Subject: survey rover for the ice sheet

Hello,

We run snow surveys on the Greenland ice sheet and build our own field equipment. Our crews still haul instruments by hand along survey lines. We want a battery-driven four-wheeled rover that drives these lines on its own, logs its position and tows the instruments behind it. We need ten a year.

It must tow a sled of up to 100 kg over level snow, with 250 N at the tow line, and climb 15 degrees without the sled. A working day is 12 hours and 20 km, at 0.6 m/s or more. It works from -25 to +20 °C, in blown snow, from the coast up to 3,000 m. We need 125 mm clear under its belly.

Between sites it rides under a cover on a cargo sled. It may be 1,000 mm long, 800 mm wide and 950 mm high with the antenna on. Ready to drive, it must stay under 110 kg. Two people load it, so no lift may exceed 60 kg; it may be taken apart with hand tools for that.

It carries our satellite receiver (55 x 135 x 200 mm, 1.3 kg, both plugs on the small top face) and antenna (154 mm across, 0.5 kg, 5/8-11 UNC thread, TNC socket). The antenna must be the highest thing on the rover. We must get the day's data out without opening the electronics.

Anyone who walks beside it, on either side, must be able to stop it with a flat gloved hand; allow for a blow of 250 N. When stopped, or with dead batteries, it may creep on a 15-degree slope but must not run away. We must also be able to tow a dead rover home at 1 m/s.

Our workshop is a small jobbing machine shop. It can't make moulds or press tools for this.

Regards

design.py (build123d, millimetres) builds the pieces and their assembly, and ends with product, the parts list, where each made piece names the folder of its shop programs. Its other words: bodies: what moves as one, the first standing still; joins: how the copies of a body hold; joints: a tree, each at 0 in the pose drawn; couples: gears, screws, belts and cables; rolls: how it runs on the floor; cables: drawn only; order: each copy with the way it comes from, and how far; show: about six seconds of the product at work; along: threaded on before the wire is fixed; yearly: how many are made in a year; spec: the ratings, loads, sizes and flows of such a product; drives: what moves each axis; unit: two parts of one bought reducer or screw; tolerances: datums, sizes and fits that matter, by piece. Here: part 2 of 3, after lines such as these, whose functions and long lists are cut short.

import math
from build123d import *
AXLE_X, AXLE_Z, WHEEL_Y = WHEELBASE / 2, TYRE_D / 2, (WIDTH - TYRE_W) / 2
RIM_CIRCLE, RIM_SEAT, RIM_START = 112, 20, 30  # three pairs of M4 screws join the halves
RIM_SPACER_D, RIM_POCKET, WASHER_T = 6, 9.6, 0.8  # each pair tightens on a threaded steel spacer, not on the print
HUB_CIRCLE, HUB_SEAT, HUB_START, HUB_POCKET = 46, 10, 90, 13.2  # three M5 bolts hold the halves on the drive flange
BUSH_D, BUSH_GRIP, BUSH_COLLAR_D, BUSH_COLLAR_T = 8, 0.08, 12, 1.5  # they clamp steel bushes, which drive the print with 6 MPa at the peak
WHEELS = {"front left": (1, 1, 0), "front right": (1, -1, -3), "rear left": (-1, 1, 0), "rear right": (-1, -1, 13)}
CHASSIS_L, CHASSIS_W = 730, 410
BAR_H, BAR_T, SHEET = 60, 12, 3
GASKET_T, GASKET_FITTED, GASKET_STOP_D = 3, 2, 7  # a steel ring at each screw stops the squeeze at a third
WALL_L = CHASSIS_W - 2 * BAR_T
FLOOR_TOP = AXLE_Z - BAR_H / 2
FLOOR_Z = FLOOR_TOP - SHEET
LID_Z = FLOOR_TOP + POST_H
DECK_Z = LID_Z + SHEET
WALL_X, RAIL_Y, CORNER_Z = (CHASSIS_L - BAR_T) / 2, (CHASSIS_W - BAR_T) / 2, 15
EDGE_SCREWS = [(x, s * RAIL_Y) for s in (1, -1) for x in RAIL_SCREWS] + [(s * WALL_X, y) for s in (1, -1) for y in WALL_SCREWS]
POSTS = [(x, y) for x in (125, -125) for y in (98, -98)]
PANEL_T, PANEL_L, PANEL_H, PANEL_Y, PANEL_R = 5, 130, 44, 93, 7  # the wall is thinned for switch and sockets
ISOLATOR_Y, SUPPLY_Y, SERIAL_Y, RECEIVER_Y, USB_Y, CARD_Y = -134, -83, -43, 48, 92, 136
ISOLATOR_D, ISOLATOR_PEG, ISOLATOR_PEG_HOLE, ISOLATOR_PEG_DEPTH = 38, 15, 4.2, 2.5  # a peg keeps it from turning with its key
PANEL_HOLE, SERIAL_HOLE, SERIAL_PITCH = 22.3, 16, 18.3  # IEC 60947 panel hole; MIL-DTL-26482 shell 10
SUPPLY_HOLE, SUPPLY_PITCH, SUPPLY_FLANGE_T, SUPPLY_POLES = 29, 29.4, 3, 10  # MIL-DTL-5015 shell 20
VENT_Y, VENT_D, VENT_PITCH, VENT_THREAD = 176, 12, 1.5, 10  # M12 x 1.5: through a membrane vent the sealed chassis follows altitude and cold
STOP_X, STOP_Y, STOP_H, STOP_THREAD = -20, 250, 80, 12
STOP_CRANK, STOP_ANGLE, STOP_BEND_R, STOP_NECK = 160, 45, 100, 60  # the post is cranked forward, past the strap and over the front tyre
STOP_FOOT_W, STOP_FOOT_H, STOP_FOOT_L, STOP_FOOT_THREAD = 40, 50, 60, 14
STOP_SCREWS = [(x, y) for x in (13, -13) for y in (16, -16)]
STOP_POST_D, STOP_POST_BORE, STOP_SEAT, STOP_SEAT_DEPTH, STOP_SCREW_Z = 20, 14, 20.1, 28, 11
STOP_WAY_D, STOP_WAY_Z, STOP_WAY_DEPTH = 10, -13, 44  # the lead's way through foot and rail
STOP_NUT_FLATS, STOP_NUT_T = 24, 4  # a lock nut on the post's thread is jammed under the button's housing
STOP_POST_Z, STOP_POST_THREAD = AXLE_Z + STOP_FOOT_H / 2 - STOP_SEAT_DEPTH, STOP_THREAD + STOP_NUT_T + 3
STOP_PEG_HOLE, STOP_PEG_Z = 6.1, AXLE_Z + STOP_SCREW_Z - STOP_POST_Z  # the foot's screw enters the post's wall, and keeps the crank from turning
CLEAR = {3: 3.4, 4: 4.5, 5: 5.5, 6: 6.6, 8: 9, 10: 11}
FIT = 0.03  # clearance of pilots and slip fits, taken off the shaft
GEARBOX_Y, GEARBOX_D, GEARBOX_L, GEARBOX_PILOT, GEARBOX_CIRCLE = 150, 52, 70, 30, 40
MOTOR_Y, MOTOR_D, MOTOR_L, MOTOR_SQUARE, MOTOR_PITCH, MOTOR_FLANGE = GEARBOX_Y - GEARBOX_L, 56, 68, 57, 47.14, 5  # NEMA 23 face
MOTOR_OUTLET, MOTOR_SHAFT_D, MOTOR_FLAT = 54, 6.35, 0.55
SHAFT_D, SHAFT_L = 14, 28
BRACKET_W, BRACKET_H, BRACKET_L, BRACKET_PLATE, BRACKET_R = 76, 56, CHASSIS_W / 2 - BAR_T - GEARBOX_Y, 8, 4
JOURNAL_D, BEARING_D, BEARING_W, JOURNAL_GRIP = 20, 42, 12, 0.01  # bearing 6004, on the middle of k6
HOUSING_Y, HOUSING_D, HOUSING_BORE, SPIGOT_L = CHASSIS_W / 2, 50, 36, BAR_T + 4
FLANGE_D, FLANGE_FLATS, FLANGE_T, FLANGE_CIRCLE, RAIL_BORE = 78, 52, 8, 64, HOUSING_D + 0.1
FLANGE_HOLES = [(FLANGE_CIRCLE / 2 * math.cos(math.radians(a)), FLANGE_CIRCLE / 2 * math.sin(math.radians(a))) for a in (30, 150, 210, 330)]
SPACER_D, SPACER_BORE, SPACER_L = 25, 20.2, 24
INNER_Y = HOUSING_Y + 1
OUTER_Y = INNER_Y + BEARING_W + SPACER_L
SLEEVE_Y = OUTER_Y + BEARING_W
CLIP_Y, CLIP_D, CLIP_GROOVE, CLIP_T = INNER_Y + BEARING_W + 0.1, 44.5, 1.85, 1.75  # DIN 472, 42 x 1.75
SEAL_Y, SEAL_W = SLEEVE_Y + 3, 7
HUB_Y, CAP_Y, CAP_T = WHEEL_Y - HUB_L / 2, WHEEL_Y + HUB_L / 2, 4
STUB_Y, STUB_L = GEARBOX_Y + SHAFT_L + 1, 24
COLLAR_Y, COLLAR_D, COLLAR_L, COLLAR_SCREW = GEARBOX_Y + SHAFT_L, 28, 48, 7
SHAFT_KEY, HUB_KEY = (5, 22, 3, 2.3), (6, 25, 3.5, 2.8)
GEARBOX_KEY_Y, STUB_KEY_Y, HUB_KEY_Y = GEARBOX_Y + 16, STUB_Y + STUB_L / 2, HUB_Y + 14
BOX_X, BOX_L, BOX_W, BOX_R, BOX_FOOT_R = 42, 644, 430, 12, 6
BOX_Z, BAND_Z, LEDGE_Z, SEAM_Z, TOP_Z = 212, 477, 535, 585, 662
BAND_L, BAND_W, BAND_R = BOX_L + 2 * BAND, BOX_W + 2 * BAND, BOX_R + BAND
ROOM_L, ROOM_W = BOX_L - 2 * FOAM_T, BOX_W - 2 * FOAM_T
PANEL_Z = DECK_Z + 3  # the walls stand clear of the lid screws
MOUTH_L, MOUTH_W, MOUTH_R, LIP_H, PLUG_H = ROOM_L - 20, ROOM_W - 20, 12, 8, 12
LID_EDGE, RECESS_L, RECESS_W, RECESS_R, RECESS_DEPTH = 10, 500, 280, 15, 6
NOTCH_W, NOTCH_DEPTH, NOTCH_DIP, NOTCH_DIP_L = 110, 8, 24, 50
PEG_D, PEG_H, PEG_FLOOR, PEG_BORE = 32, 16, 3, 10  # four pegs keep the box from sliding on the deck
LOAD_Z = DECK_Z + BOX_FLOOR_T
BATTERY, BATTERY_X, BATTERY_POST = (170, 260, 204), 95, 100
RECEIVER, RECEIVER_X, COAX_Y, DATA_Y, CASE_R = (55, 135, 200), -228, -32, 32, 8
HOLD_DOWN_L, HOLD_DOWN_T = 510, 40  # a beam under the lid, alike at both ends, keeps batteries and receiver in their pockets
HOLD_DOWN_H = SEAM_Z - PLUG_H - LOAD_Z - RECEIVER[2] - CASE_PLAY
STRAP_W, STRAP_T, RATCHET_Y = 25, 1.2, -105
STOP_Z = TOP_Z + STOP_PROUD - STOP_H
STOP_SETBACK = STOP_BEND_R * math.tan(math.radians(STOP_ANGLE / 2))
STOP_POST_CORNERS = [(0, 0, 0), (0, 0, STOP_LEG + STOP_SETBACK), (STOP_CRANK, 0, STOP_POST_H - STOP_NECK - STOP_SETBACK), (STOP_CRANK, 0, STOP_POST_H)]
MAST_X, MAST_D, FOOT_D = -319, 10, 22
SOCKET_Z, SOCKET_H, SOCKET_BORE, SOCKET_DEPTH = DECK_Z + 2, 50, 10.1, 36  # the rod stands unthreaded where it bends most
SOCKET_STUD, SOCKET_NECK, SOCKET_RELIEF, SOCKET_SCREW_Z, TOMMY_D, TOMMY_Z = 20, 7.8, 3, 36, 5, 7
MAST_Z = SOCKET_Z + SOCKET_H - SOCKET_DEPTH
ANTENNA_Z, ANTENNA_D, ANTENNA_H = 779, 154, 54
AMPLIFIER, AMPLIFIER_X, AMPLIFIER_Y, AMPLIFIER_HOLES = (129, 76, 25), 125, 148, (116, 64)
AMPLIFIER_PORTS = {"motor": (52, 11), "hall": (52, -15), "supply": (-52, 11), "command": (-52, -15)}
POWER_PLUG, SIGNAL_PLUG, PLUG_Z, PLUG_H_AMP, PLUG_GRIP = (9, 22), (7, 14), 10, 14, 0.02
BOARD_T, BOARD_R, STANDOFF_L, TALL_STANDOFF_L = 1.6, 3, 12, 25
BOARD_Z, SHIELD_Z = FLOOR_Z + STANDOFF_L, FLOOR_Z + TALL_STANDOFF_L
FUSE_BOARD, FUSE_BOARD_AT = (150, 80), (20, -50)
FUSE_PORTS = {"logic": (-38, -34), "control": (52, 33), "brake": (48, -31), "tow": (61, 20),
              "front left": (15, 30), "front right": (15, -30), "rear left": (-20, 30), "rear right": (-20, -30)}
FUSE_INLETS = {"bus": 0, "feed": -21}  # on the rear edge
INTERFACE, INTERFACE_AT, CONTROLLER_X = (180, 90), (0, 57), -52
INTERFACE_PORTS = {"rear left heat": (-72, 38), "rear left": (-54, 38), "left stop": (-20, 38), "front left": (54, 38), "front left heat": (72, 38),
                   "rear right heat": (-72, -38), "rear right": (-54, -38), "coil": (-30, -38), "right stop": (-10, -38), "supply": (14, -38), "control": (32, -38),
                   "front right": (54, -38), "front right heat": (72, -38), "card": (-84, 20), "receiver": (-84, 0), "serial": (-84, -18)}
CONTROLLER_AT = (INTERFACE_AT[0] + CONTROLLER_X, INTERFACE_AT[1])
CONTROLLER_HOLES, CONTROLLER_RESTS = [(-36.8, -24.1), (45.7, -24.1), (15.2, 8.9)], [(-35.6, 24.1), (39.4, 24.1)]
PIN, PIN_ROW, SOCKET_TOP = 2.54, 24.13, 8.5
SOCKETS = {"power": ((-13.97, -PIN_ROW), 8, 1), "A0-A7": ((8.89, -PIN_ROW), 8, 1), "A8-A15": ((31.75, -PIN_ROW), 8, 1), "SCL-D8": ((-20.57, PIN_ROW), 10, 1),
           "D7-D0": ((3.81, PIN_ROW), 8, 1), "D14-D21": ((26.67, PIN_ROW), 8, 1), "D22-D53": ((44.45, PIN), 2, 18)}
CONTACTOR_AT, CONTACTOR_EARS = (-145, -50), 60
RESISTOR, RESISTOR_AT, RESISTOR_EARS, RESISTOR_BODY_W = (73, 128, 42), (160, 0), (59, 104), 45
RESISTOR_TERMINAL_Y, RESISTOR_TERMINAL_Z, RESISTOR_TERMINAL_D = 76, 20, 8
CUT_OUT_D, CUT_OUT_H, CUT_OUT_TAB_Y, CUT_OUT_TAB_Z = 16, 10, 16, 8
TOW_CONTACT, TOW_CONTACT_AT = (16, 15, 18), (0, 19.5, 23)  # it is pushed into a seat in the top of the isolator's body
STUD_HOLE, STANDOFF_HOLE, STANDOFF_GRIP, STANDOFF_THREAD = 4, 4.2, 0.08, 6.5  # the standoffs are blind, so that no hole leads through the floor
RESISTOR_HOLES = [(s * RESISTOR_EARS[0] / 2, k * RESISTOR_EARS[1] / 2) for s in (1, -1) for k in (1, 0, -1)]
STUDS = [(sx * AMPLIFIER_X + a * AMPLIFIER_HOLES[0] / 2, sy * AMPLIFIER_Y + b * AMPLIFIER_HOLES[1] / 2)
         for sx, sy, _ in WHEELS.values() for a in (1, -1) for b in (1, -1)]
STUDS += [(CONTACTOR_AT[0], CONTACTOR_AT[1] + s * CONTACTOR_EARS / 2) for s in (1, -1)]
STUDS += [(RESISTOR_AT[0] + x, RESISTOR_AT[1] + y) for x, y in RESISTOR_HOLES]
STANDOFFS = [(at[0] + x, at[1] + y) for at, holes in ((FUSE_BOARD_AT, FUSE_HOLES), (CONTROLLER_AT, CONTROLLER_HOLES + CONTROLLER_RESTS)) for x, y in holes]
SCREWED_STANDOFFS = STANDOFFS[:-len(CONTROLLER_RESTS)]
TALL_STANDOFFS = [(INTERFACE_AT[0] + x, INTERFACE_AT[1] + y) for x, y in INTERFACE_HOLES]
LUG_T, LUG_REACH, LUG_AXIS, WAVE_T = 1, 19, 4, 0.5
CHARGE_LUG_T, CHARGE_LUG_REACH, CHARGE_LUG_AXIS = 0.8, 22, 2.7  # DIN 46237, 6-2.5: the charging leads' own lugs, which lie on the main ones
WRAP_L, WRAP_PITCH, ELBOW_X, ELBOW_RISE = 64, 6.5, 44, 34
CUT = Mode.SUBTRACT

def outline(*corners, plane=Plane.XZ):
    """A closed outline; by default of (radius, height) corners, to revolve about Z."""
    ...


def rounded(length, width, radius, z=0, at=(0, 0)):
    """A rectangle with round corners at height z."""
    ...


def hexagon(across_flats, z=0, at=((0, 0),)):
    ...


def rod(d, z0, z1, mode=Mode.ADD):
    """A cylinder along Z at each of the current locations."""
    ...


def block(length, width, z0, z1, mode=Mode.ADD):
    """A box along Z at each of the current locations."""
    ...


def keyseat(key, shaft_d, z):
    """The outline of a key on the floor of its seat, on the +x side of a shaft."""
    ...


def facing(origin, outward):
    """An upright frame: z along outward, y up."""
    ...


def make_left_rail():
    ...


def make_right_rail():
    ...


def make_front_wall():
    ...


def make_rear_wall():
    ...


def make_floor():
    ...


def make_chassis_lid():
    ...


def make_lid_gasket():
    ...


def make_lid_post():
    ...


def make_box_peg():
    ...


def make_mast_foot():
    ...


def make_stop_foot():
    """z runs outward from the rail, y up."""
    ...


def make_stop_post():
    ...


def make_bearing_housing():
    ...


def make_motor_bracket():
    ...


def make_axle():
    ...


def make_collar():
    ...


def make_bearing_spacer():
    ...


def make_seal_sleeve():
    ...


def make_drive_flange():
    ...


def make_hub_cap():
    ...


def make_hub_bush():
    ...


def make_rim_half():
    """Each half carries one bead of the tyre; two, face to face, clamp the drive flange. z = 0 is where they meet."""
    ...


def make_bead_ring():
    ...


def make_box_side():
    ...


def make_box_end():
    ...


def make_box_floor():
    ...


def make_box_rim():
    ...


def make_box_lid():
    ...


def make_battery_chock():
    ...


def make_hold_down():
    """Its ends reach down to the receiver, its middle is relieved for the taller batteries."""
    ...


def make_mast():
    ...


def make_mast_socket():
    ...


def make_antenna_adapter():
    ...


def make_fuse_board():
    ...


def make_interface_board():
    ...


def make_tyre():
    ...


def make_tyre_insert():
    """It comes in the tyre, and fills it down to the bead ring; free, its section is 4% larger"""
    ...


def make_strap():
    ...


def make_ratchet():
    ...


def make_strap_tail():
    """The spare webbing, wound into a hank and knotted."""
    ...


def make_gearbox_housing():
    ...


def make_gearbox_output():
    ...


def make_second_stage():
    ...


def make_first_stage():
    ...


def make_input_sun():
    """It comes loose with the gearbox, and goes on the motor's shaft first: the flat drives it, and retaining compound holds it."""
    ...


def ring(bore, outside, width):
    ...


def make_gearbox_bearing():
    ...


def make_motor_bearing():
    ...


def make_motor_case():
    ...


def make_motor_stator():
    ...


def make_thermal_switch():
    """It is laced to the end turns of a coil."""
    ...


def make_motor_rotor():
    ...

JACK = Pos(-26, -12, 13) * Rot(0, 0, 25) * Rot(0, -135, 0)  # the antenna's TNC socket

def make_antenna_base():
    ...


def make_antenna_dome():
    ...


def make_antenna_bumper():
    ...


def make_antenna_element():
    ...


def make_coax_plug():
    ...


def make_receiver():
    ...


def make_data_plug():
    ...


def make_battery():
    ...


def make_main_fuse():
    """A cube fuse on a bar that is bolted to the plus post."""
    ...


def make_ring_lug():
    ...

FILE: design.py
def make_charge_lug():
    with BuildPart() as lug:
        rod(11, 0, CHARGE_LUG_T)
        with Locations((7, 0)):
            block(14, 4.5, 0, CHARGE_LUG_T)
        with Locations(Pos(0, 0, CHARGE_LUG_AXIS) * Rot(0, 90, 0)):
            rod(5.1, 11, CHARGE_LUG_REACH)  # insulated barrel
        rod(6.5, 0, CHARGE_LUG_T, CUT)
    return lug.part


def make_camera_plug():
    with BuildPart() as plug:
        revolve(outline((0, 0), (4, 0), (6, -12), (6, -30), (4, -32), (4, -44), (0, -44)), Axis.Z)
    return plug.part


def make_charge_plug():
    with BuildPart() as plug:
        extrude(rounded(36, 18, 3), 10)
    return plug.part


def make_charge_fuse():
    with BuildPart() as holder:
        extrude(rounded(30, 14, 3), 12)
        extrude(rounded(22, 10, 2, 12), 14)  # cap over the blade
    return holder.part


def make_lead_wrap():
    """The red spiral wrap on the two battery leads; its turns are drawn as rings"""
    with BuildPart() as wrap:
        extrude(rounded(10, 17, 4), WRAP_L)
        for z in range(0, WRAP_L, 6):
            extrude(rounded(13, 20, 5.5, z), 4)
        extrude(rounded(5.6, 5.6 + WRAP_PITCH, 2.7), WRAP_L, mode=CUT)  # it springs onto them
    return wrap.part


# ================================================================ bought: electrics in the chassis
def plug_outline(size, play=0):
    """A plug's section; the cut corner is its key."""
    a, b = size[0] / 2 + play, size[1] / 2 + play
    return outline((-a, -b), (a, -b), (a, b - 2.5), (a - 2.5, b), (-a, b), plane=Plane.XY)


def amplifier_plug(size):
    with BuildPart() as plug:
        extrude(plug_outline(size), PLUG_H_AMP)
    return plug.part


def make_power_plug():
    return amplifier_plug(POWER_PLUG)


def make_signal_plug():
    return amplifier_plug(SIGNAL_PLUG)


def make_amplifier():
    length, width, height = AMPLIFIER
    with BuildPart() as amplifier:
        extrude(rounded(length, width, 2), SHEET)
        block(84, width, SHEET, height)
        block(length - 8, 50, SHEET, 8)
        for port, at in AMPLIFIER_PORTS.items():
            size = POWER_PLUG if port in ("motor", "supply") else SIGNAL_PLUG
            with Locations(at):
                block(size[0] + 3, size[1] + 3, 8, 18)
            extrude(Pos(*at, PLUG_Z) * plug_outline(size, -PLUG_GRIP), 8, mode=CUT)
        with GridLocations(*AMPLIFIER_HOLES, 2, 2):
            rod(CLEAR[4], 0, SHEET, CUT)
    return amplifier.part


def make_controller():
    top = BOARD_T + SOCKET_TOP
    with BuildPart() as controller:
        block(101.6, 53.3, 0, BOARD_T)
        for at, length, width, height in (((-49, 11.4), 16, 12, 11), ((-46.2, -19), 13, 9, 11), ((0, 2), 14, 14, 1.2)):  # USB socket, power jack, processor
            with Locations(at):
                block(length, width, BOARD_T, BOARD_T + height)
        for at, columns, rows in SOCKETS.values():
            with Locations(at):
                block(columns * PIN, rows * PIN, BOARD_T, top)
                with GridLocations(PIN, PIN, columns, rows):
                    block(1, 1, top - 7, top, CUT)
        with Locations((-53, 11.4)):
            block(8, 8.4, 3.4, 11, CUT)
        with Locations(*CONTROLLER_HOLES, *CONTROLLER_RESTS):
            rod(3.2, 0, BOARD_T, CUT)
    return controller.part


def make_usb_plug():
    with BuildPart() as plug:
        with Locations((-4, 0)):
            block(8, 8.4 + 2 * PLUG_GRIP, -3.8, 3.8)
        with Locations((-18, 0)):
            block(20, 12, -5.5, 5.5)
    return plug.part


def lug_stud(z):
    """An M6 stud on a pad, with two ribs that keep the lug from turning."""
    rod(13, z, z + 2)
    rod(6, z + 2, z + 13)
    with Locations((7.5, 4.6), (7.5, -4.6)):
        block(3, 2, z, z + 2 + LUG_T)


def make_contactor():
    with BuildPart() as contactor:
        extrude(rounded(24, CONTACTOR_EARS + 14, 6), SHEET)
        extrude(rounded(48, 40, 4), 30)
        with PolarLocations(13, 2):
            lug_stud(30)
        with Locations((-13, -7.5)), GridLocations(9.2, 1, 2, 1):
            block(2, 3, 30, 32 + 2 * LUG_T)  # ribs for a second lug on the inlet
        with Locations((0, 15)):
            block(10, 6, 30, 34)  # coil socket
        with Locations((0, CONTACTOR_EARS / 2), (0, -CONTACTOR_EARS / 2)):
            rod(CLEAR[4], 0, SHEET, CUT)
    return contactor.part


def make_brake_resistor():
    width, length, height = RESISTOR
    with BuildPart() as resistor:
        block(width, length, 0, SHEET)
        block(RESISTOR_BODY_W, length, SHEET, height)
        with Locations((0, 0, height - 3)), GridLocations(RESISTOR_BODY_W - 3, 0, 2, 1), Locations(*[(0, 0, -6 * k) for k in range(1, 6)]):
            block(3, length, 0, 3, CUT)  # between its ribs
        with Locations(Pos(0, 0, RESISTOR_TERMINAL_Z) * Rot(90, 0, 0)):
            Cylinder(RESISTOR_TERMINAL_D / 2, 2 * RESISTOR_TERMINAL_Y + RESISTOR_TERMINAL_D)  # its two terminals
        with Locations(*RESISTOR_HOLES):
            rod(CLEAR[4], 0, SHEET, CUT)
    return resistor.part


def make_brake_cut_out():
    """A bimetal disc switch on the resistor's back, in series with it; it closes again when it has cooled."""
    with BuildPart() as cut_out:
        extrude(rounded(30, CUT_OUT_D + 2, 6), 1)
        rod(CUT_OUT_D, 1, CUT_OUT_H)
        block(6.3, 2 * CUT_OUT_TAB_Y, CUT_OUT_TAB_Z - 0.4, CUT_OUT_TAB_Z + 0.4)  # its two tabs
    return cut_out.part


def make_stop_housing():
    with BuildPart() as housing:
        revolve(outline((STOP_POST_D / 2, 0), (15, 0), (22, 10), (22, 47), (19, 50), (11, 50), (11, 18), (STOP_POST_D / 2, 18)), Axis.Z)
    return housing.part


def make_stop_button():
    with BuildPart() as button:
        revolve(outline((0, STOP_H), (12, STOP_H - 1), (19, STOP_H - 4), (20, STOP_H - 8), (20, STOP_H - 12), (11, STOP_H - 15), (11, 58), (14.5, 56), (14.5, 50),
                        (11, 50), (11, 22), (0, 22)), Axis.Z)
    return button.part


# On the rear wall: z = 0 is its outer face, and z runs into the chassis.
def make_isolator():
    with BuildPart() as isolator:
        rod(22, -10, PANEL_T)
        rod(ISOLATOR_D, PANEL_T, 34)
        with Locations((ISOLATOR_PEG, 0)):
            rod(4, PANEL_T - 2, PANEL_T)
        with Locations((0, 10), (0, -10)):
            lug_stud(34)
        rod(10, -10, 0, CUT)
        with Locations(TOW_CONTACT_AT):
            Box(TOW_CONTACT[0] - 2 * PLUG_GRIP, *TOW_CONTACT[1:], mode=CUT)
    return isolator.part


def make_brake_release_contact():
    """The isolator's auxiliary contact, which its cam closes at TOW."""
    with BuildPart() as contact:
        with Locations(TOW_CONTACT_AT):
            Box(*TOW_CONTACT)
    return contact.part


def make_isolator_key():
    with BuildPart() as key:
        rod(10 + PLUG_GRIP, -16, 0)
        extrude(rounded(40, 8, 3, -32), 17)
    return key.part


def capped_socket():
    with BuildPart() as socket:
        revolve(outline((0, -14), (13, -14), (14, -13), (14, 0), (11, 0), (11, 16), (7, 16), (7, 22), (0, 22)), Axis.Z)
    return socket.part


def make_usb_socket():
    return capped_socket()


def make_card_module():
    return capped_socket()


def make_receiver_socket():
    with BuildPart() as socket:
        revolve(outline((0, -16), (9, -16), (9, -3), (14, -3), (14, 0), (11, 0), (11, 16), (7, 16), (7, 22), (0, 22)), Axis.Z)
    return socket.part


def elbow_plug(nut_d, thread_d, start, mate, body_d):
    """A coupling nut from z = -start to -mate and beyond, and a shell that turns its lead upward."""
    with BuildPart() as plug:
        rod(nut_d, -mate - 6, -start)
        rod(thread_d, -mate, -start, CUT)
        rod(body_d, -ELBOW_X, -mate - 6)
        with Locations(Pos(0, 0, -ELBOW_X) * Rot(-90, 0, 0)):
            rod(body_d + 2, -body_d / 2 - 1, ELBOW_RISE)
    return plug.part


def make_receiver_plug():
    return elbow_plug(24, 18, 6, 16, 14)


def make_battery_plug():
    return elbow_plug(37, 31.75, 9, 22, 22)


def make_battery_socket():
    with BuildPart() as socket:
        extrude(rounded(38, 38, 4), -SUPPLY_FLANGE_T)
        rod(31.75, -22, -SUPPLY_FLANGE_T)  # 1 1/4-18 UNEF
        rod(28, 0, 16)
        with GridLocations(SUPPLY_PITCH, SUPPLY_PITCH, 2, 2):
            rod(3.2, -SUPPLY_FLANGE_T, 0, CUT)
    return socket.part


def make_panel_nut():
    with BuildPart() as nut_:
        extrude(hexagon(27), 4)
        rod(22, 0, 4, CUT)
    return nut_.part


def make_serial_socket():
    with BuildPart() as socket:
        extrude(rounded(23.8, 23.8, 2), -1.6)
        rod(15, -13, 14)
        rod(12, -13, -6, CUT)
        with PolarLocations(3.3, 6):
            rod(1, -6, -1, CUT)
        with GridLocations(SERIAL_PITCH, SERIAL_PITCH, 2, 2):
            rod(3.2, -1.6, 0, CUT)
    return socket.part


def make_breather_vent():
    """The O-ring under its head is left out"""
    with BuildPart() as vent:
        rod(VENT_D, 0, VENT_THREAD)
        chamfer(vent.edges().filter_by(GeomType.CIRCLE).sort_by(Axis.Z)[-1], 0.8)
        extrude(hexagon(16), -7)
        rod(7, -2.5, VENT_THREAD, CUT)  # the bore ends at the membrane
        with Locations(*[Pos(0, 0, -4.5) * Rot(0, 0, angle) for angle in (30, 90, 150)]):
            Box(20, 4, 2, mode=CUT)  # ports under the cap
    return vent.part


def make_tow_eye():
    with BuildPart() as eye:  # DIN 580, M8
        rod(8, 0, 13)
        rod(20, -6, 0)
        with Locations(Pos(0, 0, -18.5) * Rot(0, 90, 0)):
            Torus(14, 4)
    return eye.part


# ================================================================ bought: standard parts
def make_bearing_outer():
    return ring(27.6, BEARING_D, BEARING_W)


def make_bearing_inner():
    return ring(JOURNAL_D, 27, BEARING_W)


def make_circlip():
    with BuildPart() as clip:
        rod(CLIP_D, 0, CLIP_T)
        with Locations((0, 0.6)):
            rod(37.4, 0, CLIP_T, CUT)
        with Locations((0, 20)):
            block(10, 10, 0, CLIP_T, CUT)
    return clip.part


def make_shaft_seal():
    lip, seat = SPACER_D / 2 - 0.2, BEARING_D / 2 + 0.1
    with BuildPart() as seal:
        revolve(outline((seat, 0), (seat, SEAL_W), (lip + 1, SEAL_W), (lip + 1, 4), (lip, 2), (lip + 1, 0.8), (lip + 2.5, 0.8), (lip + 2.5, SEAL_W - 1.5),
                        (seat - 1.5, SEAL_W - 1.5), (seat - 1.5, 0)), Axis.Z)
    return seal.part


def parallel_key(key, shaft_d):
    with BuildPart() as part:
        extrude(keyseat(key, shaft_d, 0), key[0])
    return part.part


def make_shaft_key():
    return parallel_key(SHAFT_KEY, SHAFT_D)


def make_hub_key():
    return parallel_key(HUB_KEY, JOURNAL_D)


def cap_screw(d, length):
    head, key = {3: (5.5, 2.5), 4: (7, 3), 5: (8.5, 4), 6: (10, 5), 8: (13, 6)}[d]
    with BuildPart() as screw:
        rod(head, 0, d)
        chamfer(screw.edges().filter_by(GeomType.CIRCLE).sort_by(Axis.Z)[-1], d / 12)
        rod(d, -length, 0)
        extrude(hexagon(key, d), -0.55 * d, mode=CUT)
    return screw.part


def nut(d, flats, height, collar=0):
    with BuildPart() as part:
        extrude(hexagon(flats), height)
        if collar:
            rod(flats - 0.5, height, height + collar)
        rod(d, 0, height + collar, CUT)
    return part.part


def make_sheet_screw():
    with BuildPart() as screw:
        revolve(outline((0, -12), (2, -12), (2, 0), (3.8, 0), (3.8, 0.35), (3.3, 1.1), (1.6, 2.2), (0, 2.2)), Axis.Z)
        extrude(hexagon(2.5, 2.2), -1.3, mode=CUT)
    return screw.part


def make_corner_screw():
    return cap_screw(5, 25)


def make_housing_screw():
    return cap_screw(6, 30)


def make_gearbox_screw():
    return cap_screw(5, 16)


def make_motor_screw():
    return cap_screw(4, 12)


def make_hub_screw():
    return cap_screw(8, 20)


def make_flange_bolt():
    return cap_screw(5, 30)


def make_rim_screw():
    return cap_screw(4, 16)


def make_small_screw():
    return cap_screw(3, 6)


def make_supply_screw():
    return cap_screw(3, 8)


def make_terminal_screw():
    return cap_screw(6, 12)


def make_stop_post_screw():
    return cap_screw(6, 12)


def make_screw_key():
    with BuildPart() as screw:
        rod(6, -8, 0)
        chamfer(screw.edges().filter_by(GeomType.CIRCLE).sort_by(Axis.Z)[0], 0.6)
        extrude(hexagon(3), -3, mode=CUT)
    return screw.part


def make_flange_nut():
    return nut(5, 8, 4.7, 1.5)


def make_lock_nut():
    return nut(4, 7, 3.2, 1.8)


def make_terminal_nut():
    return nut(6, 10, 5.2, 1.8)


def make_stop_lock_nut():
    return nut(STOP_POST_D, STOP_NUT_FLATS, STOP_NUT_T)


def make_mast_washer():
    return ring(10.5, 20, 2)


def make_rim_washer():
    return ring(4.3, 9, WASHER_T)


def make_rim_spacer():
    return ring(4, RIM_SPACER_D, 2 * RIM_SEAT)


def make_gasket_stop():
    return ring(4.3, GASKET_STOP_D, GASKET_FITTED)


def make_terminal_washer():
    return ring(6.4, 12, WAVE_T)


def blind_standoff(length):
    """Its closed head is pressed flush into the floor's underside; hexagon and clinch groove are drawn as a tight band"""
    with BuildPart() as standoff:
        rod(STANDOFF_HOLE + STANDOFF_GRIP, 0, SHEET)
        rod(STANDOFF_HOLE, 0, length)
        rod(3, length - STANDOFF_THREAD, length, CUT)  # M3
    return standoff.part


def make_standoff():
    return blind_standoff(STANDOFF_L)


def make_tall_standoff():
    return blind_standoff(TALL_STANDOFF_L)


def make_stud():
    with BuildPart() as stud:
        rod(STUD_HOLE, 0, 12)
    return stud.part


# ================================================================ places
FLIP = Rot(0, 180, 0)


def fixed(y, wheels=WHEELS):
    """On each axle line, y from the middle plane."""
    return [facing((WHEELS[w][0] * AXLE_X, WHEELS[w][1] * y, AXLE_Z), (0, WHEELS[w][1], 0)) for w in wheels]


def turning(y, wheels=WHEELS):
    """The same, at the angle at which each wheel stands."""
    return [place * Rot(0, 0, WHEELS[w][2]) for place, w in zip(fixed(y, wheels), wheels)]


def around(circle, count, start):
    return [Rot(0, 0, start + k * 360 / count) * Pos(circle / 2, 0) for k in range(count)]


def square(pitch):
    return [Pos(a * pitch / 2, b * pitch / 2) for a in (1, -1) for b in (1, -1)]


FRONT, REAR = list(WHEELS)[:2], list(WHEELS)[2:]
MOTORS = [place * Rot(0, 0, 0 if sx * sy > 0 else 180) for place, (sx, sy, _) in zip(fixed(MOTOR_Y), WHEELS.values())]  # leads toward the middle
AMPLIFIERS = [Pos(sx * AMPLIFIER_X, sy * AMPLIFIER_Y, FLOOR_TOP) * Rot(0, 0, 0 if sx > 0 else 180) for sx, sy, _ in WHEELS.values()]
RAILS = [facing((0, s * WALL_L / 2, AXLE_Z), (0, s, 0)) for s in (1, -1)]
BACK = facing((-CHASSIS_L / 2, 0, AXLE_Z), (1, 0, 0))
ANTENNA = Pos(MAST_X, 0, ANTENNA_Z)
POST_Z = LOAD_Z + BATTERY[2] + 6
# The rear battery has plus on the right, the front one on the left; the link joins the two left posts.
BATTERY_POSTS = {name: Pos(BOX_X + sx * BATTERY_X, sy * BATTERY_POST, POST_Z) for name, sx, sy in
                 (("plus", -1, -1), ("minus", 1, -1), ("link rear", -1, 1), ("link front", 1, 1))}
FUSE = BATTERY_POSTS["plus"] * Rot(0, 0, 90)
LUGS = {"battery minus": BATTERY_POSTS["minus"] * Rot(0, 0, 90), "link rear": BATTERY_POSTS["link rear"], "link front": BATTERY_POSTS["link front"] * Rot(0, 0, 180),
        "battery plus": FUSE * Pos(36, 0, 14) * Rot(0, 0, 90),
        "isolator in": BACK * Pos(ISOLATOR_Y, 10, 36), "isolator out": BACK * Pos(ISOLATOR_Y, -10, 36),
        "contactor in": Pos(*CONTACTOR_AT, FLOOR_TOP + 32) * Rot(0, 0, 180) * Pos(13, 0), "contactor out": Pos(*CONTACTOR_AT, FLOOR_TOP + 32) * Pos(13, 0)}
LUGS["feed"] = LUGS["contactor in"] * Pos(0, 0, LUG_T) * Rot(0, 0, 90)
CHARGE_LUGS = {name: LUGS[name] * Pos(0, 0, LUG_T) * Rot(0, 0, turn) for name, turn in (("battery minus", 90), ("battery plus", -90))}
# the top of what lies on each battery post, and on each stud
POST_TOPS = [place * Pos(0, 0, LUG_T + (CHARGE_LUG_T if name == "minus" else 0)) for name, place in BATTERY_POSTS.items()]
STUD_TOPS = [LUGS[name] * Pos(0, 0, LUG_T + (CHARGE_LUG_T if name in CHARGE_LUGS else 0)) for name in ("battery plus", "isolator in", "isolator out", "feed", "contactor out")]
RECEIVER_AT = Pos(BOX_X + RECEIVER_X, 0, LOAD_Z)
USB_PLUG = Pos(CONTROLLER_AT[0] - 49, CONTROLLER_AT[1] + 11.4, BOARD_Z + 7.2)
WRAP = Pos(-307, -45, 329) * Rot(0, -12, 0)
CAMERA_PLUG = Pos(-314, 14, 460) * Rot(0, -10, 0)
CHARGE_FUSE = Pos(-118, -98, LOAD_Z + BATTERY[2]) * Rot(0, 0, 90)
CHARGE_PLUG = Pos(85, -118, LOAD_Z + BATTERY[2])
# left, then right
STOP_FEET = [facing((STOP_X, s * CHASSIS_W / 2, AXLE_Z), (0, s, 0)) for s in (1, -1)]
STOP_POSTS = [Pos(STOP_X, s * STOP_Y, STOP_POST_Z) for s in (1, -1)]
STOPS = [Pos(STOP_X + STOP_CRANK, s * STOP_Y, STOP_Z) for s in (1, -1)]
RIM_SCREWS, FLANGE_BOLTS = around(RIM_CIRCLE, 3, RIM_START), around(HUB_CIRCLE, 3, HUB_START)
STRAP_TOP = Pos(BOX_X, RATCHET_Y, TOP_Z - RECESS_DEPTH)

if __name__ == "__main__":
    rim_half, sheet_screw, corner_screw, small_screw, screw_key = make_rim_half(), make_sheet_screw(), make_corner_screw(), make_small_screw(), make_screw_key()

    def each(piece, places, *offsets):
        """A copy at every place, or at every offset from every place."""
        return [place * step * piece for place in places for step in offsets or [Pos()]]

    def both_sides(places, z):
        """At each place in the outer rim half, then in the inner."""
        return [p * side * Pos(0, 0, z) for side in (Pos(), FLIP) for p in places]

    assembly = Compound(children=[
        Pos(0, 0, FLOOR_Z) * make_floor(),  # Floor-1
        RAILS[0] * make_left_rail(),  # Left rail-1
        RAILS[1] * make_right_rail(),  # Right rail-1
        facing((CHASSIS_L / 2 - BAR_T, 0, AXLE_Z), (1, 0, 0)) * make_front_wall(),  # Front wall-1
        BACK * make_rear_wall(),  # Rear wall-1
        *each(corner_screw, RAILS, *[Pos(x, y, BAR_T) for x in (WALL_X, -WALL_X) for y in (CORNER_Z, -CORNER_Z)]),  # Corner screw, thread lock
        *each(make_lid_post(), [Pos(x, y, FLOOR_TOP) for x, y in POSTS]),  # Lid post
        Pos(MAST_X, 0, FLOOR_TOP) * make_mast_foot(),  # Mast foot-1
        *each(sheet_screw, [Pos(x, y, FLOOR_Z) * FLIP for x, y in [*EDGE_SCREWS, *POSTS, (MAST_X, 0)]]),  # Floor screw, thread lock
        Pos(0, 0, LID_Z - GASKET_FITTED) * make_lid_gasket(),  # Lid gasket-1
        *each(make_gasket_stop(), [Pos(x, y, LID_Z - GASKET_FITTED) for x, y in EDGE_SCREWS]),  # Gasket stop
        Pos(0, 0, LID_Z) * make_chassis_lid(),  # Chassis lid-1
        *each(make_box_peg(), [Pos(x, y, DECK_Z) for x, y in POSTS]),  # Box peg
        *each(sheet_screw, [Pos(x, y, DECK_Z) for x, y in EDGE_SCREWS] + [Pos(x, y, DECK_Z + PEG_FLOOR) for x, y in POSTS]),  # Lid screw, thread lock
        *each(make_stop_foot(), STOP_FEET),  # Stop foot
        *each(corner_screw, STOP_FEET, *[Pos(x, y, -BAR_T) * FLIP for x, y in STOP_SCREWS]),  # Stop foot screw, thread lock
        *each(make_stop_post(), STOP_POSTS),  # Stop post
        *each(make_stop_post_screw(), [p * Pos(s * STOP_FOOT_W / 2, 0, STOP_PEG_Z) * Rot(0, 90 * s, 0) for p, s in zip(STOP_POSTS, (-1, 1))]),  # Stop post screw, thread lock
        *each(make_stop_lock_nut(), STOPS, Pos(0, 0, -STOP_NUT_T)),  # Stop lock nut
        *each(make_stop_housing(), STOPS),  # Stop housing
        *each(make_stop_button(), STOPS),  # Stop button

        *each(make_motor_case(), MOTORS),  # Motor case
        *each(make_motor_stator(), MOTORS),  # Motor stator
        *each(make_thermal_switch(), MOTORS),  # Thermal switch
        *each(make_motor_rotor(), MOTORS),  # Motor rotor
        *each(make_motor_bearing(), MOTORS, Pos(0, 0, -9), Pos(0, 0, -65)),  # Motor bearing
        *each(make_motor_screw(), fixed(MOTOR_Y - MOTOR_FLANGE), *[p * FLIP for p in square(MOTOR_PITCH)]),  # Motor screw, thread lock
        *each(make_gearbox_housing(), fixed(GEARBOX_Y)),  # Gearbox housing
        *each(make_gearbox_bearing(), fixed(GEARBOX_Y), Pos(0, 0, -9), Pos(0, 0, -21)),  # Gearbox bearing
        *each(make_input_sun(), MOTORS, Pos(0, 0, GEARBOX_L)),  # Gearbox input sun
        *each(make_first_stage(), fixed(GEARBOX_Y)),  # Gearbox first stage

        *each(make_second_stage(), fixed(GEARBOX_Y)),  # Gearbox second stage
        *each(make_gearbox_output(), turning(GEARBOX_Y)),  # Gearbox output
        *each(make_motor_bracket(), fixed(GEARBOX_Y)),  # Motor bracket
        *each(make_gearbox_screw(), fixed(GEARBOX_Y + BRACKET_PLATE), *around(GEARBOX_CIRCLE, 4, 45)),  # Gearbox screw, thread lock
        *each(make_bearing_housing(), fixed(HOUSING_Y)),  # Bearing housing
        *each(make_housing_screw(), fixed(HOUSING_Y + FLANGE_T), *[Pos(x, y) for x, y in FLANGE_HOLES]),  # Housing screw, thread lock
        *each(make_bearing_outer(), fixed(0), Pos(0, 0, INNER_Y), Pos(0, 0, OUTER_Y)),  # Bearing outer ring
        *each(make_bearing_inner(), fixed(0), Pos(0, 0, INNER_Y), Pos(0, 0, OUTER_Y)),  # Bearing inner ring
        *each(make_circlip(), fixed(CLIP_Y)),  # Circlip
        *each(make_shaft_seal(), fixed(SEAL_Y)),  # Shaft seal
        *each(make_axle(), turning(STUB_Y)),  # Axle
        *each(make_collar(), turning(COLLAR_Y)),  # Collar
        *each(screw_key, turning(COLLAR_Y), *[Pos(0, (SHAFT_D - FIT) / 2 + 8, z) * Rot(-90, 0, 0) for z in (-COLLAR_SCREW, COLLAR_SCREW)]),  # Screw key, thread lock
        *each(make_shaft_key(), turning(0), Pos(0, 0, GEARBOX_KEY_Y), Pos(0, 0, STUB_KEY_Y)),  # Shaft key
        *each(make_bearing_spacer(), turning(INNER_Y + BEARING_W)),  # Bearing spacer
        *each(make_seal_sleeve(), turning(SLEEVE_Y)),  # Seal sleeve
        *each(make_hub_key(), turning(HUB_KEY_Y)),  # Hub key
        *each(make_drive_flange(), turning(WHEEL_Y)),  # Drive flange
        *each(make_hub_cap(), turning(CAP_Y)),  # Hub cap
        *each(make_hub_screw(), turning(CAP_Y + CAP_T)),  # Hub screw, thread lock
        *each(rim_half, turning(WHEEL_Y, FRONT), Pos(), FLIP),  # Blue rim half
        *each(rim_half, turning(WHEEL_Y, REAR), Pos(), FLIP),  # Red rim half
        *each(make_bead_ring(), turning(WHEEL_Y)),  # Bead ring
        *each(make_rim_spacer(), turning(WHEEL_Y - RIM_SEAT), *RIM_SCREWS),  # Rim spacer
        *each(make_rim_washer(), turning(WHEEL_Y), *both_sides(RIM_SCREWS, RIM_SEAT)),  # Rim washer
        *each(make_rim_screw(), turning(WHEEL_Y), *both_sides(RIM_SCREWS, RIM_SEAT + WASHER_T)),  # Rim screw, thread lock
        *each(make_hub_bush(), turning(WHEEL_Y), *both_sides(FLANGE_BOLTS, HUB_SEAT)),  # Hub bush
        *each(make_flange_bolt(), turning(WHEEL_Y + HUB_SEAT + BUSH_COLLAR_T), *FLANGE_BOLTS),  # Flange bolt
        *each(make_flange_nut(), turning(WHEEL_Y - HUB_SEAT - BUSH_COLLAR_T), *[p * Rot(0, 0, 30) * FLIP for p in FLANGE_BOLTS]),  # Flange nut
        *each(make_tyre(), fixed(WHEEL_Y)),  # Tyre
        *each(make_tyre_insert(), fixed(WHEEL_Y)),  # Tyre insert

        *each(make_stud(), [Pos(x, y, FLOOR_Z) for x, y in STUDS]),  # Floor stud
        *each(make_lock_nut(), [Pos(x, y, FLOOR_TOP + SHEET) for x, y in STUDS]),  # Stud nut
        *each(make_standoff(), [Pos(x, y, FLOOR_Z) for x, y in STANDOFFS]),  # Standoff
        *each(make_tall_standoff(), [Pos(x, y, FLOOR_Z) for x, y in TALL_STANDOFFS]),  # Tall standoff
        *each(small_screw, [Pos(x, y, z + BOARD_T) for z, at in ((BOARD_Z, SCREWED_STANDOFFS), (SHIELD_Z, TALL_STANDOFFS)) for x, y in at]),  # Board screw, thread lock
        *each(make_amplifier(), AMPLIFIERS),  # Servo amplifier
        *each(make_power_plug(), AMPLIFIERS, *[Pos(*AMPLIFIER_PORTS[p], PLUG_Z) for p in ("motor", "supply")]),  # Power plug
        *each(make_signal_plug(), AMPLIFIERS, *[Pos(*AMPLIFIER_PORTS[p], PLUG_Z) for p in ("hall", "command")]),  # Signal plug
        Pos(*FUSE_BOARD_AT, BOARD_Z) * make_fuse_board(),  # Fuse board-1
        Pos(*INTERFACE_AT, SHIELD_Z) * make_interface_board(),  # Interface board-1
        Pos(*CONTROLLER_AT, BOARD_Z) * make_controller(),  # Controller-1
        USB_PLUG * make_usb_plug(),  # USB plug-1
        Pos(*CONTACTOR_AT, FLOOR_TOP) * make_contactor(),  # Contactor-1
        Pos(*RESISTOR_AT, FLOOR_TOP) * make_brake_resistor(),  # Brake resistor-1
        Pos(*RESISTOR_AT, FLOOR_TOP + RESISTOR[2]) * make_brake_cut_out(),  # Brake thermal cut-out-1
        BACK * Pos(ISOLATOR_Y, 0) * make_isolator(),  # Isolator-1
        BACK * Pos(ISOLATOR_Y, 0) * make_brake_release_contact(),  # Brake release contact-1
        BACK * Pos(ISOLATOR_Y, 0) * make_isolator_key(),  # Isolator key-1
        BACK * Pos(RECEIVER_Y, 0) * make_receiver_socket(),  # Receiver socket-1
        BACK * Pos(USB_Y, 0) * make_usb_socket(),  # USB socket-1
        BACK * Pos(CARD_Y, 0) * make_card_module(),  # Card module-1
        *each(make_panel_nut(), [BACK], Pos(ISOLATOR_Y, 0) * FLIP, *[Pos(y, 0, PANEL_T) for y in (RECEIVER_Y, USB_Y, CARD_Y)]),  # Panel nut
        BACK * Pos(SUPPLY_Y, 0) * make_battery_socket(),  # Battery socket-1
        *each(make_supply_screw(), [BACK * Pos(SUPPLY_Y, 0, -SUPPLY_FLANGE_T)], *[p * FLIP for p in square(SUPPLY_PITCH)]),  # Supply screw, thread lock
        BACK * Pos(SERIAL_Y, 0) * make_serial_socket(),  # Serial socket-1
        *each(small_screw, [BACK * Pos(SERIAL_Y, 0, -1.6)], *[p * FLIP for p in square(SERIAL_PITCH)]),  # Socket screw, thread lock
        BACK * make_tow_eye(),  # Tow eye, thread lock-1
        BACK * Pos(VENT_Y, 0) * make_breather_vent(),  # Breather vent-1

        Pos(BOX_X, 0, DECK_Z) * make_box_floor(),  # Box floor-1
        *each(make_box_side(), [facing((BOX_X, s * ROOM_W / 2, BOX_Z), (0, s, 0)) for s in (1, -1)]),  # Box side
        *each(make_box_end(), [facing((BOX_X + s * ROOM_L / 2, 0, (PANEL_Z + BAND_Z) / 2), (s, 0, 0)) for s in (1, -1)]),  # Box end
        Pos(BOX_X, 0, LOAD_Z) * make_battery_chock(),  # Battery chock-1
        Pos(BOX_X, 0, BAND_Z) * make_box_rim(),  # Box rim-1
        Pos(BOX_X, 0, SEAM_Z) * make_box_lid(),  # Box lid-1
        facing((BOX_X, -HOLD_DOWN_T / 2, SEAM_Z - PLUG_H - HOLD_DOWN_H / 2), (0, 1, 0)) * make_hold_down(),  # Battery hold-down-1
        *each(make_battery(), [Pos(BOX_X - BATTERY_X, 0, LOAD_Z), Pos(BOX_X + BATTERY_X, 0, LOAD_Z) * Rot(0, 0, 180)]),  # Battery
        FUSE * make_main_fuse(),  # Main fuse-1
        *each(make_ring_lug(), LUGS.values()),  # Ring lug
        *each(make_charge_lug(), CHARGE_LUGS.values()),  # Charge lug
        *each(make_terminal_washer(), POST_TOPS),  # Terminal washer
        *each(make_terminal_screw(), POST_TOPS, Pos(0, 0, WAVE_T)),  # Terminal screw
        *each(make_terminal_nut(), STUD_TOPS),  # Terminal nut
        RECEIVER_AT * make_receiver(),  # Receiver-1
        RECEIVER_AT * Pos(0, DATA_Y, RECEIVER[2] + 1) * make_data_plug(),  # Data plug-1
        *each(make_coax_plug(), [RECEIVER_AT * Pos(0, COAX_Y, RECEIVER[2] + 1), ANTENNA * JACK * Pos(0, 0, 8)]),  # Coax plug
        CHARGE_FUSE * make_charge_fuse(),  # Charge fuse-1
        CHARGE_PLUG * make_charge_plug(),  # Charge plug-1
        CAMERA_PLUG * make_camera_plug(),  # Camera plug-1
        WRAP * make_lead_wrap(),  # Lead wrap-1
        BACK * Pos(SUPPLY_Y, 0) * make_battery_plug(),  # Battery plug-1
        BACK * Pos(RECEIVER_Y, 0) * make_receiver_plug(),  # Receiver plug-1
        Pos(BOX_X, 0, FLOOR_Z) * make_strap(),  # Strap-1
        STRAP_TOP * Pos(0, 0, STRAP_T) * make_ratchet(),  # Ratchet-1
        STRAP_TOP * make_strap_tail(),  # Strap tail-1

        Pos(MAST_X, 0, MAST_Z) * make_mast(),  # Mast-1
        Pos(MAST_X, 0, DECK_Z) * make_mast_washer(),  # Mast washer-1
        Pos(MAST_X, 0, SOCKET_Z) * make_mast_socket(),  # Mast socket-1
        Pos(MAST_X - MAST_D / 2 - 8, 0, SOCKET_Z + SOCKET_SCREW_Z) * Rot(0, -90, 0) * screw_key,  # Mast screw, thread lock-1
        ANTENNA * make_antenna_adapter(),  # Antenna adapter-1
        ANTENNA * make_antenna_base(),  # Antenna base-1
        ANTENNA * make_antenna_element(),  # Antenna element-1
        ANTENNA * make_antenna_dome(),  # Antenna dome-1
        ANTENNA * make_antenna_bumper(),  # Antenna bumper-1
    ])


# ================================================================ cables
BEND = 3.15  # radius of a bend in cable diameters


def cable(d, colour, through):
    return {"d": d, "finish": colour + " rubber", "through": [["chassis", [round(v, 2) for v in at], [round(v, 3) for v in way.normalized()]] for at, way in through]}


def lead(d, colour, *corners):
    """A lead along straight runs from corner to corner, with round bends."""
    points = [Vector(c) for c in corners]
    ways = [(b - a).normalized() for a, b in zip(points, points[1:])]
    through = [(points[0], ways[0])]
    for corner, a, b in zip(points[1:], ways, ways[1:]):
        back = max(BEND * d * math.tan(math.radians(a.get_angle(b)) / 2), d)
        through += [(corner - a * back, a), (corner + b * back, b)]
    return cable(d, colour, through + [(points[-1], ways[-1])])


def cord(d, colour, *spots):
    """A cord that hangs in a smooth curve through the spots."""
    points = [Vector(s) for s in spots]
    padded = [points[0], *points, points[-1]]
    return cable(d, colour, [(p, (after - p).normalized() + (p - before).normalized() if 0 < k < len(points) - 1 else after - before)
                             for k, (before, p, after) in enumerate(zip(padded, points, padded[2:]))])


def rise(port, level):
    """From a socket that looks up, to the level at which its lead runs; reversed with [::-1]."""
    return [port, (port[0], port[1], level)]


def arch(d, colour, a, b, level, *via):
    return lead(d, colour, *rise(a, level), *[(x, y, level) for x, y in via], *rise(b, level)[::-1])


def spot(place, x=0, y=0, z=0):
    return tuple((place * Pos(x, y, z)).position)


def on_board(at, xy, z):
    return (at[0] + xy[0], at[1] + xy[1], z + BOARD_T)


LUG = {name: spot(place, LUG_REACH, 0, LUG_AXIS) for name, place in LUGS.items()}
CHARGE_LUG = {name: [spot(place, CHARGE_LUG_REACH + out, 0, CHARGE_LUG_AXIS) for out in (0, 12)] for name, place in CHARGE_LUGS.items()}  # each lead leaves its barrel straight
AMP = {w: {port: spot(place, *at, PLUG_Z + PLUG_H_AMP) for port, at in AMPLIFIER_PORTS.items()} for w, place in zip(WHEELS, AMPLIFIERS)}
FUSED = {name: on_board(FUSE_BOARD_AT, at, BOARD_Z + (7 if name in ("logic", "control", "tow") else 12)) for name, at in FUSE_PORTS.items()}
SIGNAL = {name: on_board(INTERFACE_AT, at, SHIELD_Z + 7) for name, at in INTERFACE_PORTS.items()}
IN_PLUS, IN_MINUS, IN_FEED = [on_board(FUSE_BOARD_AT, (-FUSE_BOARD[0] / 2, FUSE_INLETS[name] + y), BOARD_Z + 4) for name, y in (("bus", 3.6), ("bus", -3.6), ("feed", 0))]
BRAKE_PINS = [(FUSED["brake"][0] + s * 2.5, *FUSED["brake"][1:]) for s in (-1, 1)]
CUT_OUT_TABS = [spot(Pos(*RESISTOR_AT, FLOOR_TOP + RESISTOR[2]), 0, s * CUT_OUT_TAB_Y, CUT_OUT_TAB_Z) for s in (-1, 1)]
TERMINALS = [spot(Pos(*RESISTOR_AT, FLOOR_TOP + RESISTOR_TERMINAL_Z), *at)
             for at in ((0, RESISTOR_TERMINAL_Y, RESISTOR_TERMINAL_D / 2), (-RESISTOR_TERMINAL_D / 2, -RESISTOR_TERMINAL_Y, 0))]
TOW_TERMINAL = spot(BACK * Pos(ISOLATOR_Y, 0) * Pos(TOW_CONTACT_AT), TOW_CONTACT[0] / 2, 3)
LOWEST, LOW, MID, HIGH, TOP = 191, 196, 202, 208, 213.5  # levels of the leads under the chassis lid
DIP_Z, NOTCH_Z = SEAM_Z - 18, SEAM_Z - NOTCH_DEPTH / 2  # the leads leave the box through its notch
GAP_IN, GAP_OUT, GAP_Y = -301, -222, 6  # and pass between the two rear motors
CORD_Z, CORD_Y = TOP_Z + 2, -BAND_W / 2 - 2.2
# each stop button's lead cuts each of its post's bends by a chord
STOP_POST_BENDS = [tuple(Vector(corner) + (Vector(to) - Vector(corner)).normalized() * STOP_SETBACK / 2)
                   for before, corner, after in zip(STOP_POST_CORNERS, STOP_POST_CORNERS[1:], STOP_POST_CORNERS[2:]) for to in (before, after)]


def notch(y):
    return [(-226, y, DIP_Z), (-270, y, NOTCH_Z), (-331, y, NOTCH_Z)]


def battery_lead(side):
    """From the notch down beside the mast, through the red wrap, to the plug."""
    y, pole = WRAP.position.Y + side * WRAP_PITCH / 2, SUPPLY_Y + side * SUPPLY_POLES / 2
    return [*notch(y), (-335, y, 540), (-344, y, 480), *[spot(WRAP, 0, side * WRAP_PITCH / 2, z) for z in (WRAP_L + 14, WRAP_L / 2, -34)],
            spot(BACK, pole, ELBOW_RISE + 40, -ELBOW_X), spot(BACK, pole, ELBOW_RISE, -ELBOW_X)]


def motor_leads(wheel):
    """Phases and Hall sensors to the amplifier, the thermal switch to the interface board."""
    sx, sy, _ = WHEELS[wheel]
    x, y = sx * (AXLE_X - MOTOR_D / 2 - 4), sy * (MOTOR_Y - MOTOR_OUTLET)
    heat = SIGNAL[wheel + " heat"]
    return [*[lead(d, colour, (x, y, z), (x - sx * out, y, z), (x - sx * out, sy * 85, level), *rise(AMP[wheel][port], level)[::-1])
              for port, d, colour, z, out, level in (("motor", 5, "black", AXLE_Z - 7, 18, LOW), ("hall", 4, "grey", AXLE_Z, 14, MID))],
            lead(3, "black", (x, y, AXLE_Z + 7), (x - sx * 5, y, AXLE_Z + 7), (x - sx * 45, y, TOP), (sx * 112, y + sy * 20, TOP), *rise(heat, TOP)[::-1])]


# Rails: 24 V, 70 Ah from the two batteries through the 40 A main fuse, the plug in the rear wall and the isolator (25 A at rated torque, 37 A at peak; 6 mm2).
#   Drive rail 24 V: contactor > fuse board > a 10 A breaker for each amplifier (6.2 A rated, 9.3 A peak; 1.5 mm2), and a 15 A one for the brake resistor (2.5 mm2).
#   Logic rail 24 V, 3 A: ahead of the contactor, in 6 mm2 as far as its breaker > interface board. The breakers reset when the isolator is opened, so the lid stays on.
#   5 V, 1 A and 12 V, 1 A: converters on the interface board, for controller and card, and for the receiver (0.35 A).
# Each motor: three phases and three Hall sensors to its own amplifier. Each amplifier: PWM, direction and enable from the interface board, current and speed back to it.
# Stop circuit: logic rail > transistor, which the controller and the 18 V comparator must both hold on > left and right stop button > the 95 C switches in the four windings.
#   It feeds the amplifiers' enable, the drive rail's precharge, the contactor's coil (0.2 A) and the release of the brake resistor.
# Braking: with that circuit open, or no battery at all, the motors feed the 1 ohm resistor: from 0.76 m/s it takes 16 A, and on 10 degrees the rover creeps at 0.2 m/s.
#   The same resistor takes what a full battery can't, from 28.9 V. Dragged with the brake on, the tyres slip at about 15 A, which is 225 of its 300 W and what its breaker passes;
#   a cut-out on its back opens at 100 C. A creep on 15 degrees gives it 57 W, far from that.
# Towing: the isolator's key at TOW leaves the battery off, so that the rover can't drive unbraked, and its auxiliary contact lets the motors' own voltage hold the brake off.
#   The key comes out at OFF only. Over 1.2 m/s (31 V) the brake comes back until the rover has nearly stopped, which guards gearboxes and bus; for a faster trip it rides on a sled.
# Empty battery: a second under 21 V cuts the logic rail, and with it everything, until the battery is back at 24 V; 1.5 mA remain.
# Antenna: coaxial lead to the receiver. Receiver and rear serial socket: RS-232 to the interface board. Card: SPI. USB socket: to the controller, data and ground only.
# Leads end at the sockets of the boards; the plug housings there are left out
CABLES = [
    lead(6, "black", LUG["link rear"], LUG["link front"]),
    lead(6, "#6e1a1a", LUG["battery plus"], (-92, *LUG["battery plus"][1:]), (-130, -52, 495), *battery_lead(-1)),
    lead(6, "black", LUG["battery minus"], (LUG["battery minus"][0], -42, LUG["battery minus"][2]), (60, -42, 495), (-130, -42, 495), *battery_lead(1)),
    lead(6, "red", spot(BACK, SUPPLY_Y - SUPPLY_POLES / 2, 0, 16), (LUG["isolator in"][0], SUPPLY_Y - SUPPLY_POLES / 2, LUG["isolator in"][2] - 4), LUG["isolator in"]),
    lead(6, "black", spot(BACK, SUPPLY_Y + SUPPLY_POLES / 2, 0, 16), (-326, SUPPLY_Y + SUPPLY_POLES / 2, AXLE_Z + 2), (GAP_IN - 3, -36, 194), (GAP_IN - 3, -GAP_Y, 194),
         (-150, -GAP_Y, 194), (-112, -18, IN_MINUS[2]), (-104, *IN_MINUS[1:]), IN_MINUS),
    lead(6, "red", LUG["isolator out"], (LUG["isolator out"][0], -60, 175), (GAP_IN - 3, -34, 175), (GAP_IN - 3, -GAP_Y, 175), (-215, -GAP_Y, 175), (-196, *LUG["contactor in"][1:]),
         LUG["contactor in"]),
    lead(6, "red", LUG["contactor out"], (-100, *LUG["contactor out"][1:]), (-74, *IN_PLUS[1:]), IN_PLUS),
    lead(6, "red", LUG["feed"], spot(LUGS["feed"], LUG_REACH + 24, 0, LUG_AXIS), (-98, -81, 184), (-76, *IN_FEED[1:]), IN_FEED),
    arch(4, "black", FUSED["logic"], SIGNAL["supply"], MID, (-18, -45), (14, -10)),
    arch(4, "grey", FUSED["control"], SIGNAL["control"], HIGH),
    # brake: fuse board > cut-out > resistor > fuse board, in silicone leads; and two cores from the isolator's TOW contact
    lead(4, "red", *rise(BRAKE_PINS[0], LOWEST), (105, -58, LOWEST), (RESISTOR_AT[0] - 30, -48, CUT_OUT_TABS[0][2]), (RESISTOR_AT[0], -42, CUT_OUT_TABS[0][2]), CUT_OUT_TABS[0]),
    lead(4, "red", CUT_OUT_TABS[1], *rise(TERMINALS[0], CUT_OUT_TABS[1][2])[::-1]),
    lead(4, "black", *rise(BRAKE_PINS[1], LOWEST), (105, BRAKE_PINS[1][1], LOWEST), (130, *TERMINALS[1][1:]), TERMINALS[1]),
    lead(3, "grey", TOW_TERMINAL, (TOW_TERMINAL[0], -70, TOW_TERMINAL[2]), (GAP_IN - 3, -34, MID), (GAP_IN - 3, -GAP_Y, MID), (-150, -GAP_Y, MID), (-115, -12, LOWEST),
         (-70, FUSE_BOARD_AT[1], LOWEST), (60, FUSE_BOARD_AT[1], LOWEST), *rise(FUSED["tow"], LOWEST)[::-1]),
    *[c for w in WHEELS for c in motor_leads(w)],
    arch(5, "black", FUSED["front left"], AMP["front left"]["supply"], LOW, (100, 2), (100, 140)),
    arch(5, "black", FUSED["front right"], AMP["front right"]["supply"], MID),
    arch(5, "black", FUSED["rear left"], AMP["rear left"]["supply"], LOW, (-40, 60), (-40, 125)),
    arch(5, "black", FUSED["rear right"], AMP["rear right"]["supply"], MID, (-20, -140)),
    arch(4, "grey", SIGNAL["front left"], AMP["front left"]["command"], MID),
    arch(4, "grey", SIGNAL["front right"], AMP["front right"]["command"], HIGH, (100, -30), (100, -150)),
    arch(4, "grey", SIGNAL["rear left"], AMP["rear left"]["command"], HIGH),
    arch(4, "grey", SIGNAL["rear right"], AMP["rear right"]["command"], HIGH),
    arch(3, "black", SIGNAL["coil"], (CONTACTOR_AT[0], CONTACTOR_AT[1] + 15, FLOOR_TOP + 34), MID),
    *[lead(4, "black", spot(STOPS[k], z=22), *[spot(STOP_POSTS[k], *at) for at in STOP_POST_BENDS[::-1]], spot(STOP_FEET[k], 0, STOP_WAY_Z, STOP_Y - CHASSIS_W / 2),
           (STOP_X, foot_y, AXLE_Z + STOP_WAY_Z), (STOP_X, top_y, level), *rise(SIGNAL[port], level)[::-1])
      for k, (port, foot_y, top_y, level) in enumerate((("left stop", 170, 135, MID), ("right stop", -178, -150, HIGH)))],
    lead(4, "grey", spot(BACK, CARD_Y, 0, 22), (-322, CARD_Y, AXLE_Z), (-316, 110, 175), (GAP_IN - 3, 60, 175), (GAP_IN - 3, GAP_Y, 175), (-200, GAP_Y, 175), (-140, 40, MID),
         *rise(SIGNAL["card"], MID)[::-1]),
    lead(4, "black", spot(BACK, USB_Y, 0, 22), (-322, USB_Y, AXLE_Z), (GAP_IN - 3, 34, AXLE_Z), (GAP_IN - 3, GAP_Y, AXLE_Z), (-208, GAP_Y, AXLE_Z),
         (-165, *spot(USB_PLUG)[1:]), spot(USB_PLUG, -28)),
    lead(4, "grey", spot(BACK, SERIAL_Y, 0, 14), (-330, SERIAL_Y, AXLE_Z), (GAP_IN - 3, -30, AXLE_Z), (GAP_IN - 3, -GAP_Y, AXLE_Z), (GAP_OUT, -GAP_Y, AXLE_Z), (-170, 4, AXLE_Z),
         (-120, 20, MID), *rise(SIGNAL["serial"], MID)[::-1]),
    lead(5, "black", spot(BACK, RECEIVER_Y, 0, 22), (-326, RECEIVER_Y, AXLE_Z + 2), (GAP_IN - 3, 30, 194), (GAP_IN - 3, GAP_Y, 194), (GAP_OUT, GAP_Y, 194), (-180, GAP_Y, HIGH),
         *rise(SIGNAL["receiver"], HIGH)[::-1]),
    lead(5, "black", spot(RECEIVER_AT, 0, DATA_Y, RECEIVER[2] + 29), (BOX_X + RECEIVER_X, DATA_Y, DIP_Z - 9), *notch(DATA_Y)[1:], (-333, DATA_Y, 540), (-341, 28, 475),
         (-325, DATA_Y, 400), (-325, DATA_Y, 300), spot(BACK, RECEIVER_Y, ELBOW_RISE + 35, -ELBOW_X), spot(BACK, RECEIVER_Y, ELBOW_RISE, -ELBOW_X)),
    lead(5, "black", spot(RECEIVER_AT, 0, COAX_Y, RECEIVER[2] + 21), (BOX_X + RECEIVER_X, COAX_Y, DIP_Z - 9), notch(COAX_Y)[1], (-340, COAX_Y, NOTCH_Z), (-366, COAX_Y, 608), (-379, COAX_Y, 658),
         (-384, -33, 709), (-374, -36, 750), spot(ANTENNA * JACK, 0, 0, 38), spot(ANTENNA * JACK, 0, 0, 28)),
    # the receiver's event input, for the optional camera: a signal lead, capped, on the data plug's fifth pole and its ground; the others are 12 V, TX and RX
    lead(3, "black", spot(RECEIVER_AT, 0, DATA_Y - 2, RECEIVER[2] + 29), (BOX_X + RECEIVER_X, 25, DIP_Z - 9), notch(25)[1], (-321, 25, NOTCH_Z), (-321, 14, 500), spot(CAMERA_PLUG)),
    # charging lead, 1.5 mm2 in lugs of its own, fused at its source. Its plug lies in the box, so the lid is off while the batteries gas
    lead(3, "red", *CHARGE_LUG["battery plus"], (CHARGE_FUSE.position.X, -30, 465), spot(CHARGE_FUSE, 15, 0, 6)),
    lead(3, "red", spot(CHARGE_FUSE, -15, 0, 6), spot(CHARGE_FUSE, -26, 0, 6), spot(CHARGE_PLUG, -36, -4, 5), spot(CHARGE_PLUG, -18, -4, 5)),
    lead(3, "black", *CHARGE_LUG["battery minus"], (48, -88, 464), spot(CHARGE_PLUG, -37, 4, 5), spot(CHARGE_PLUG, -18, 4, 5)),
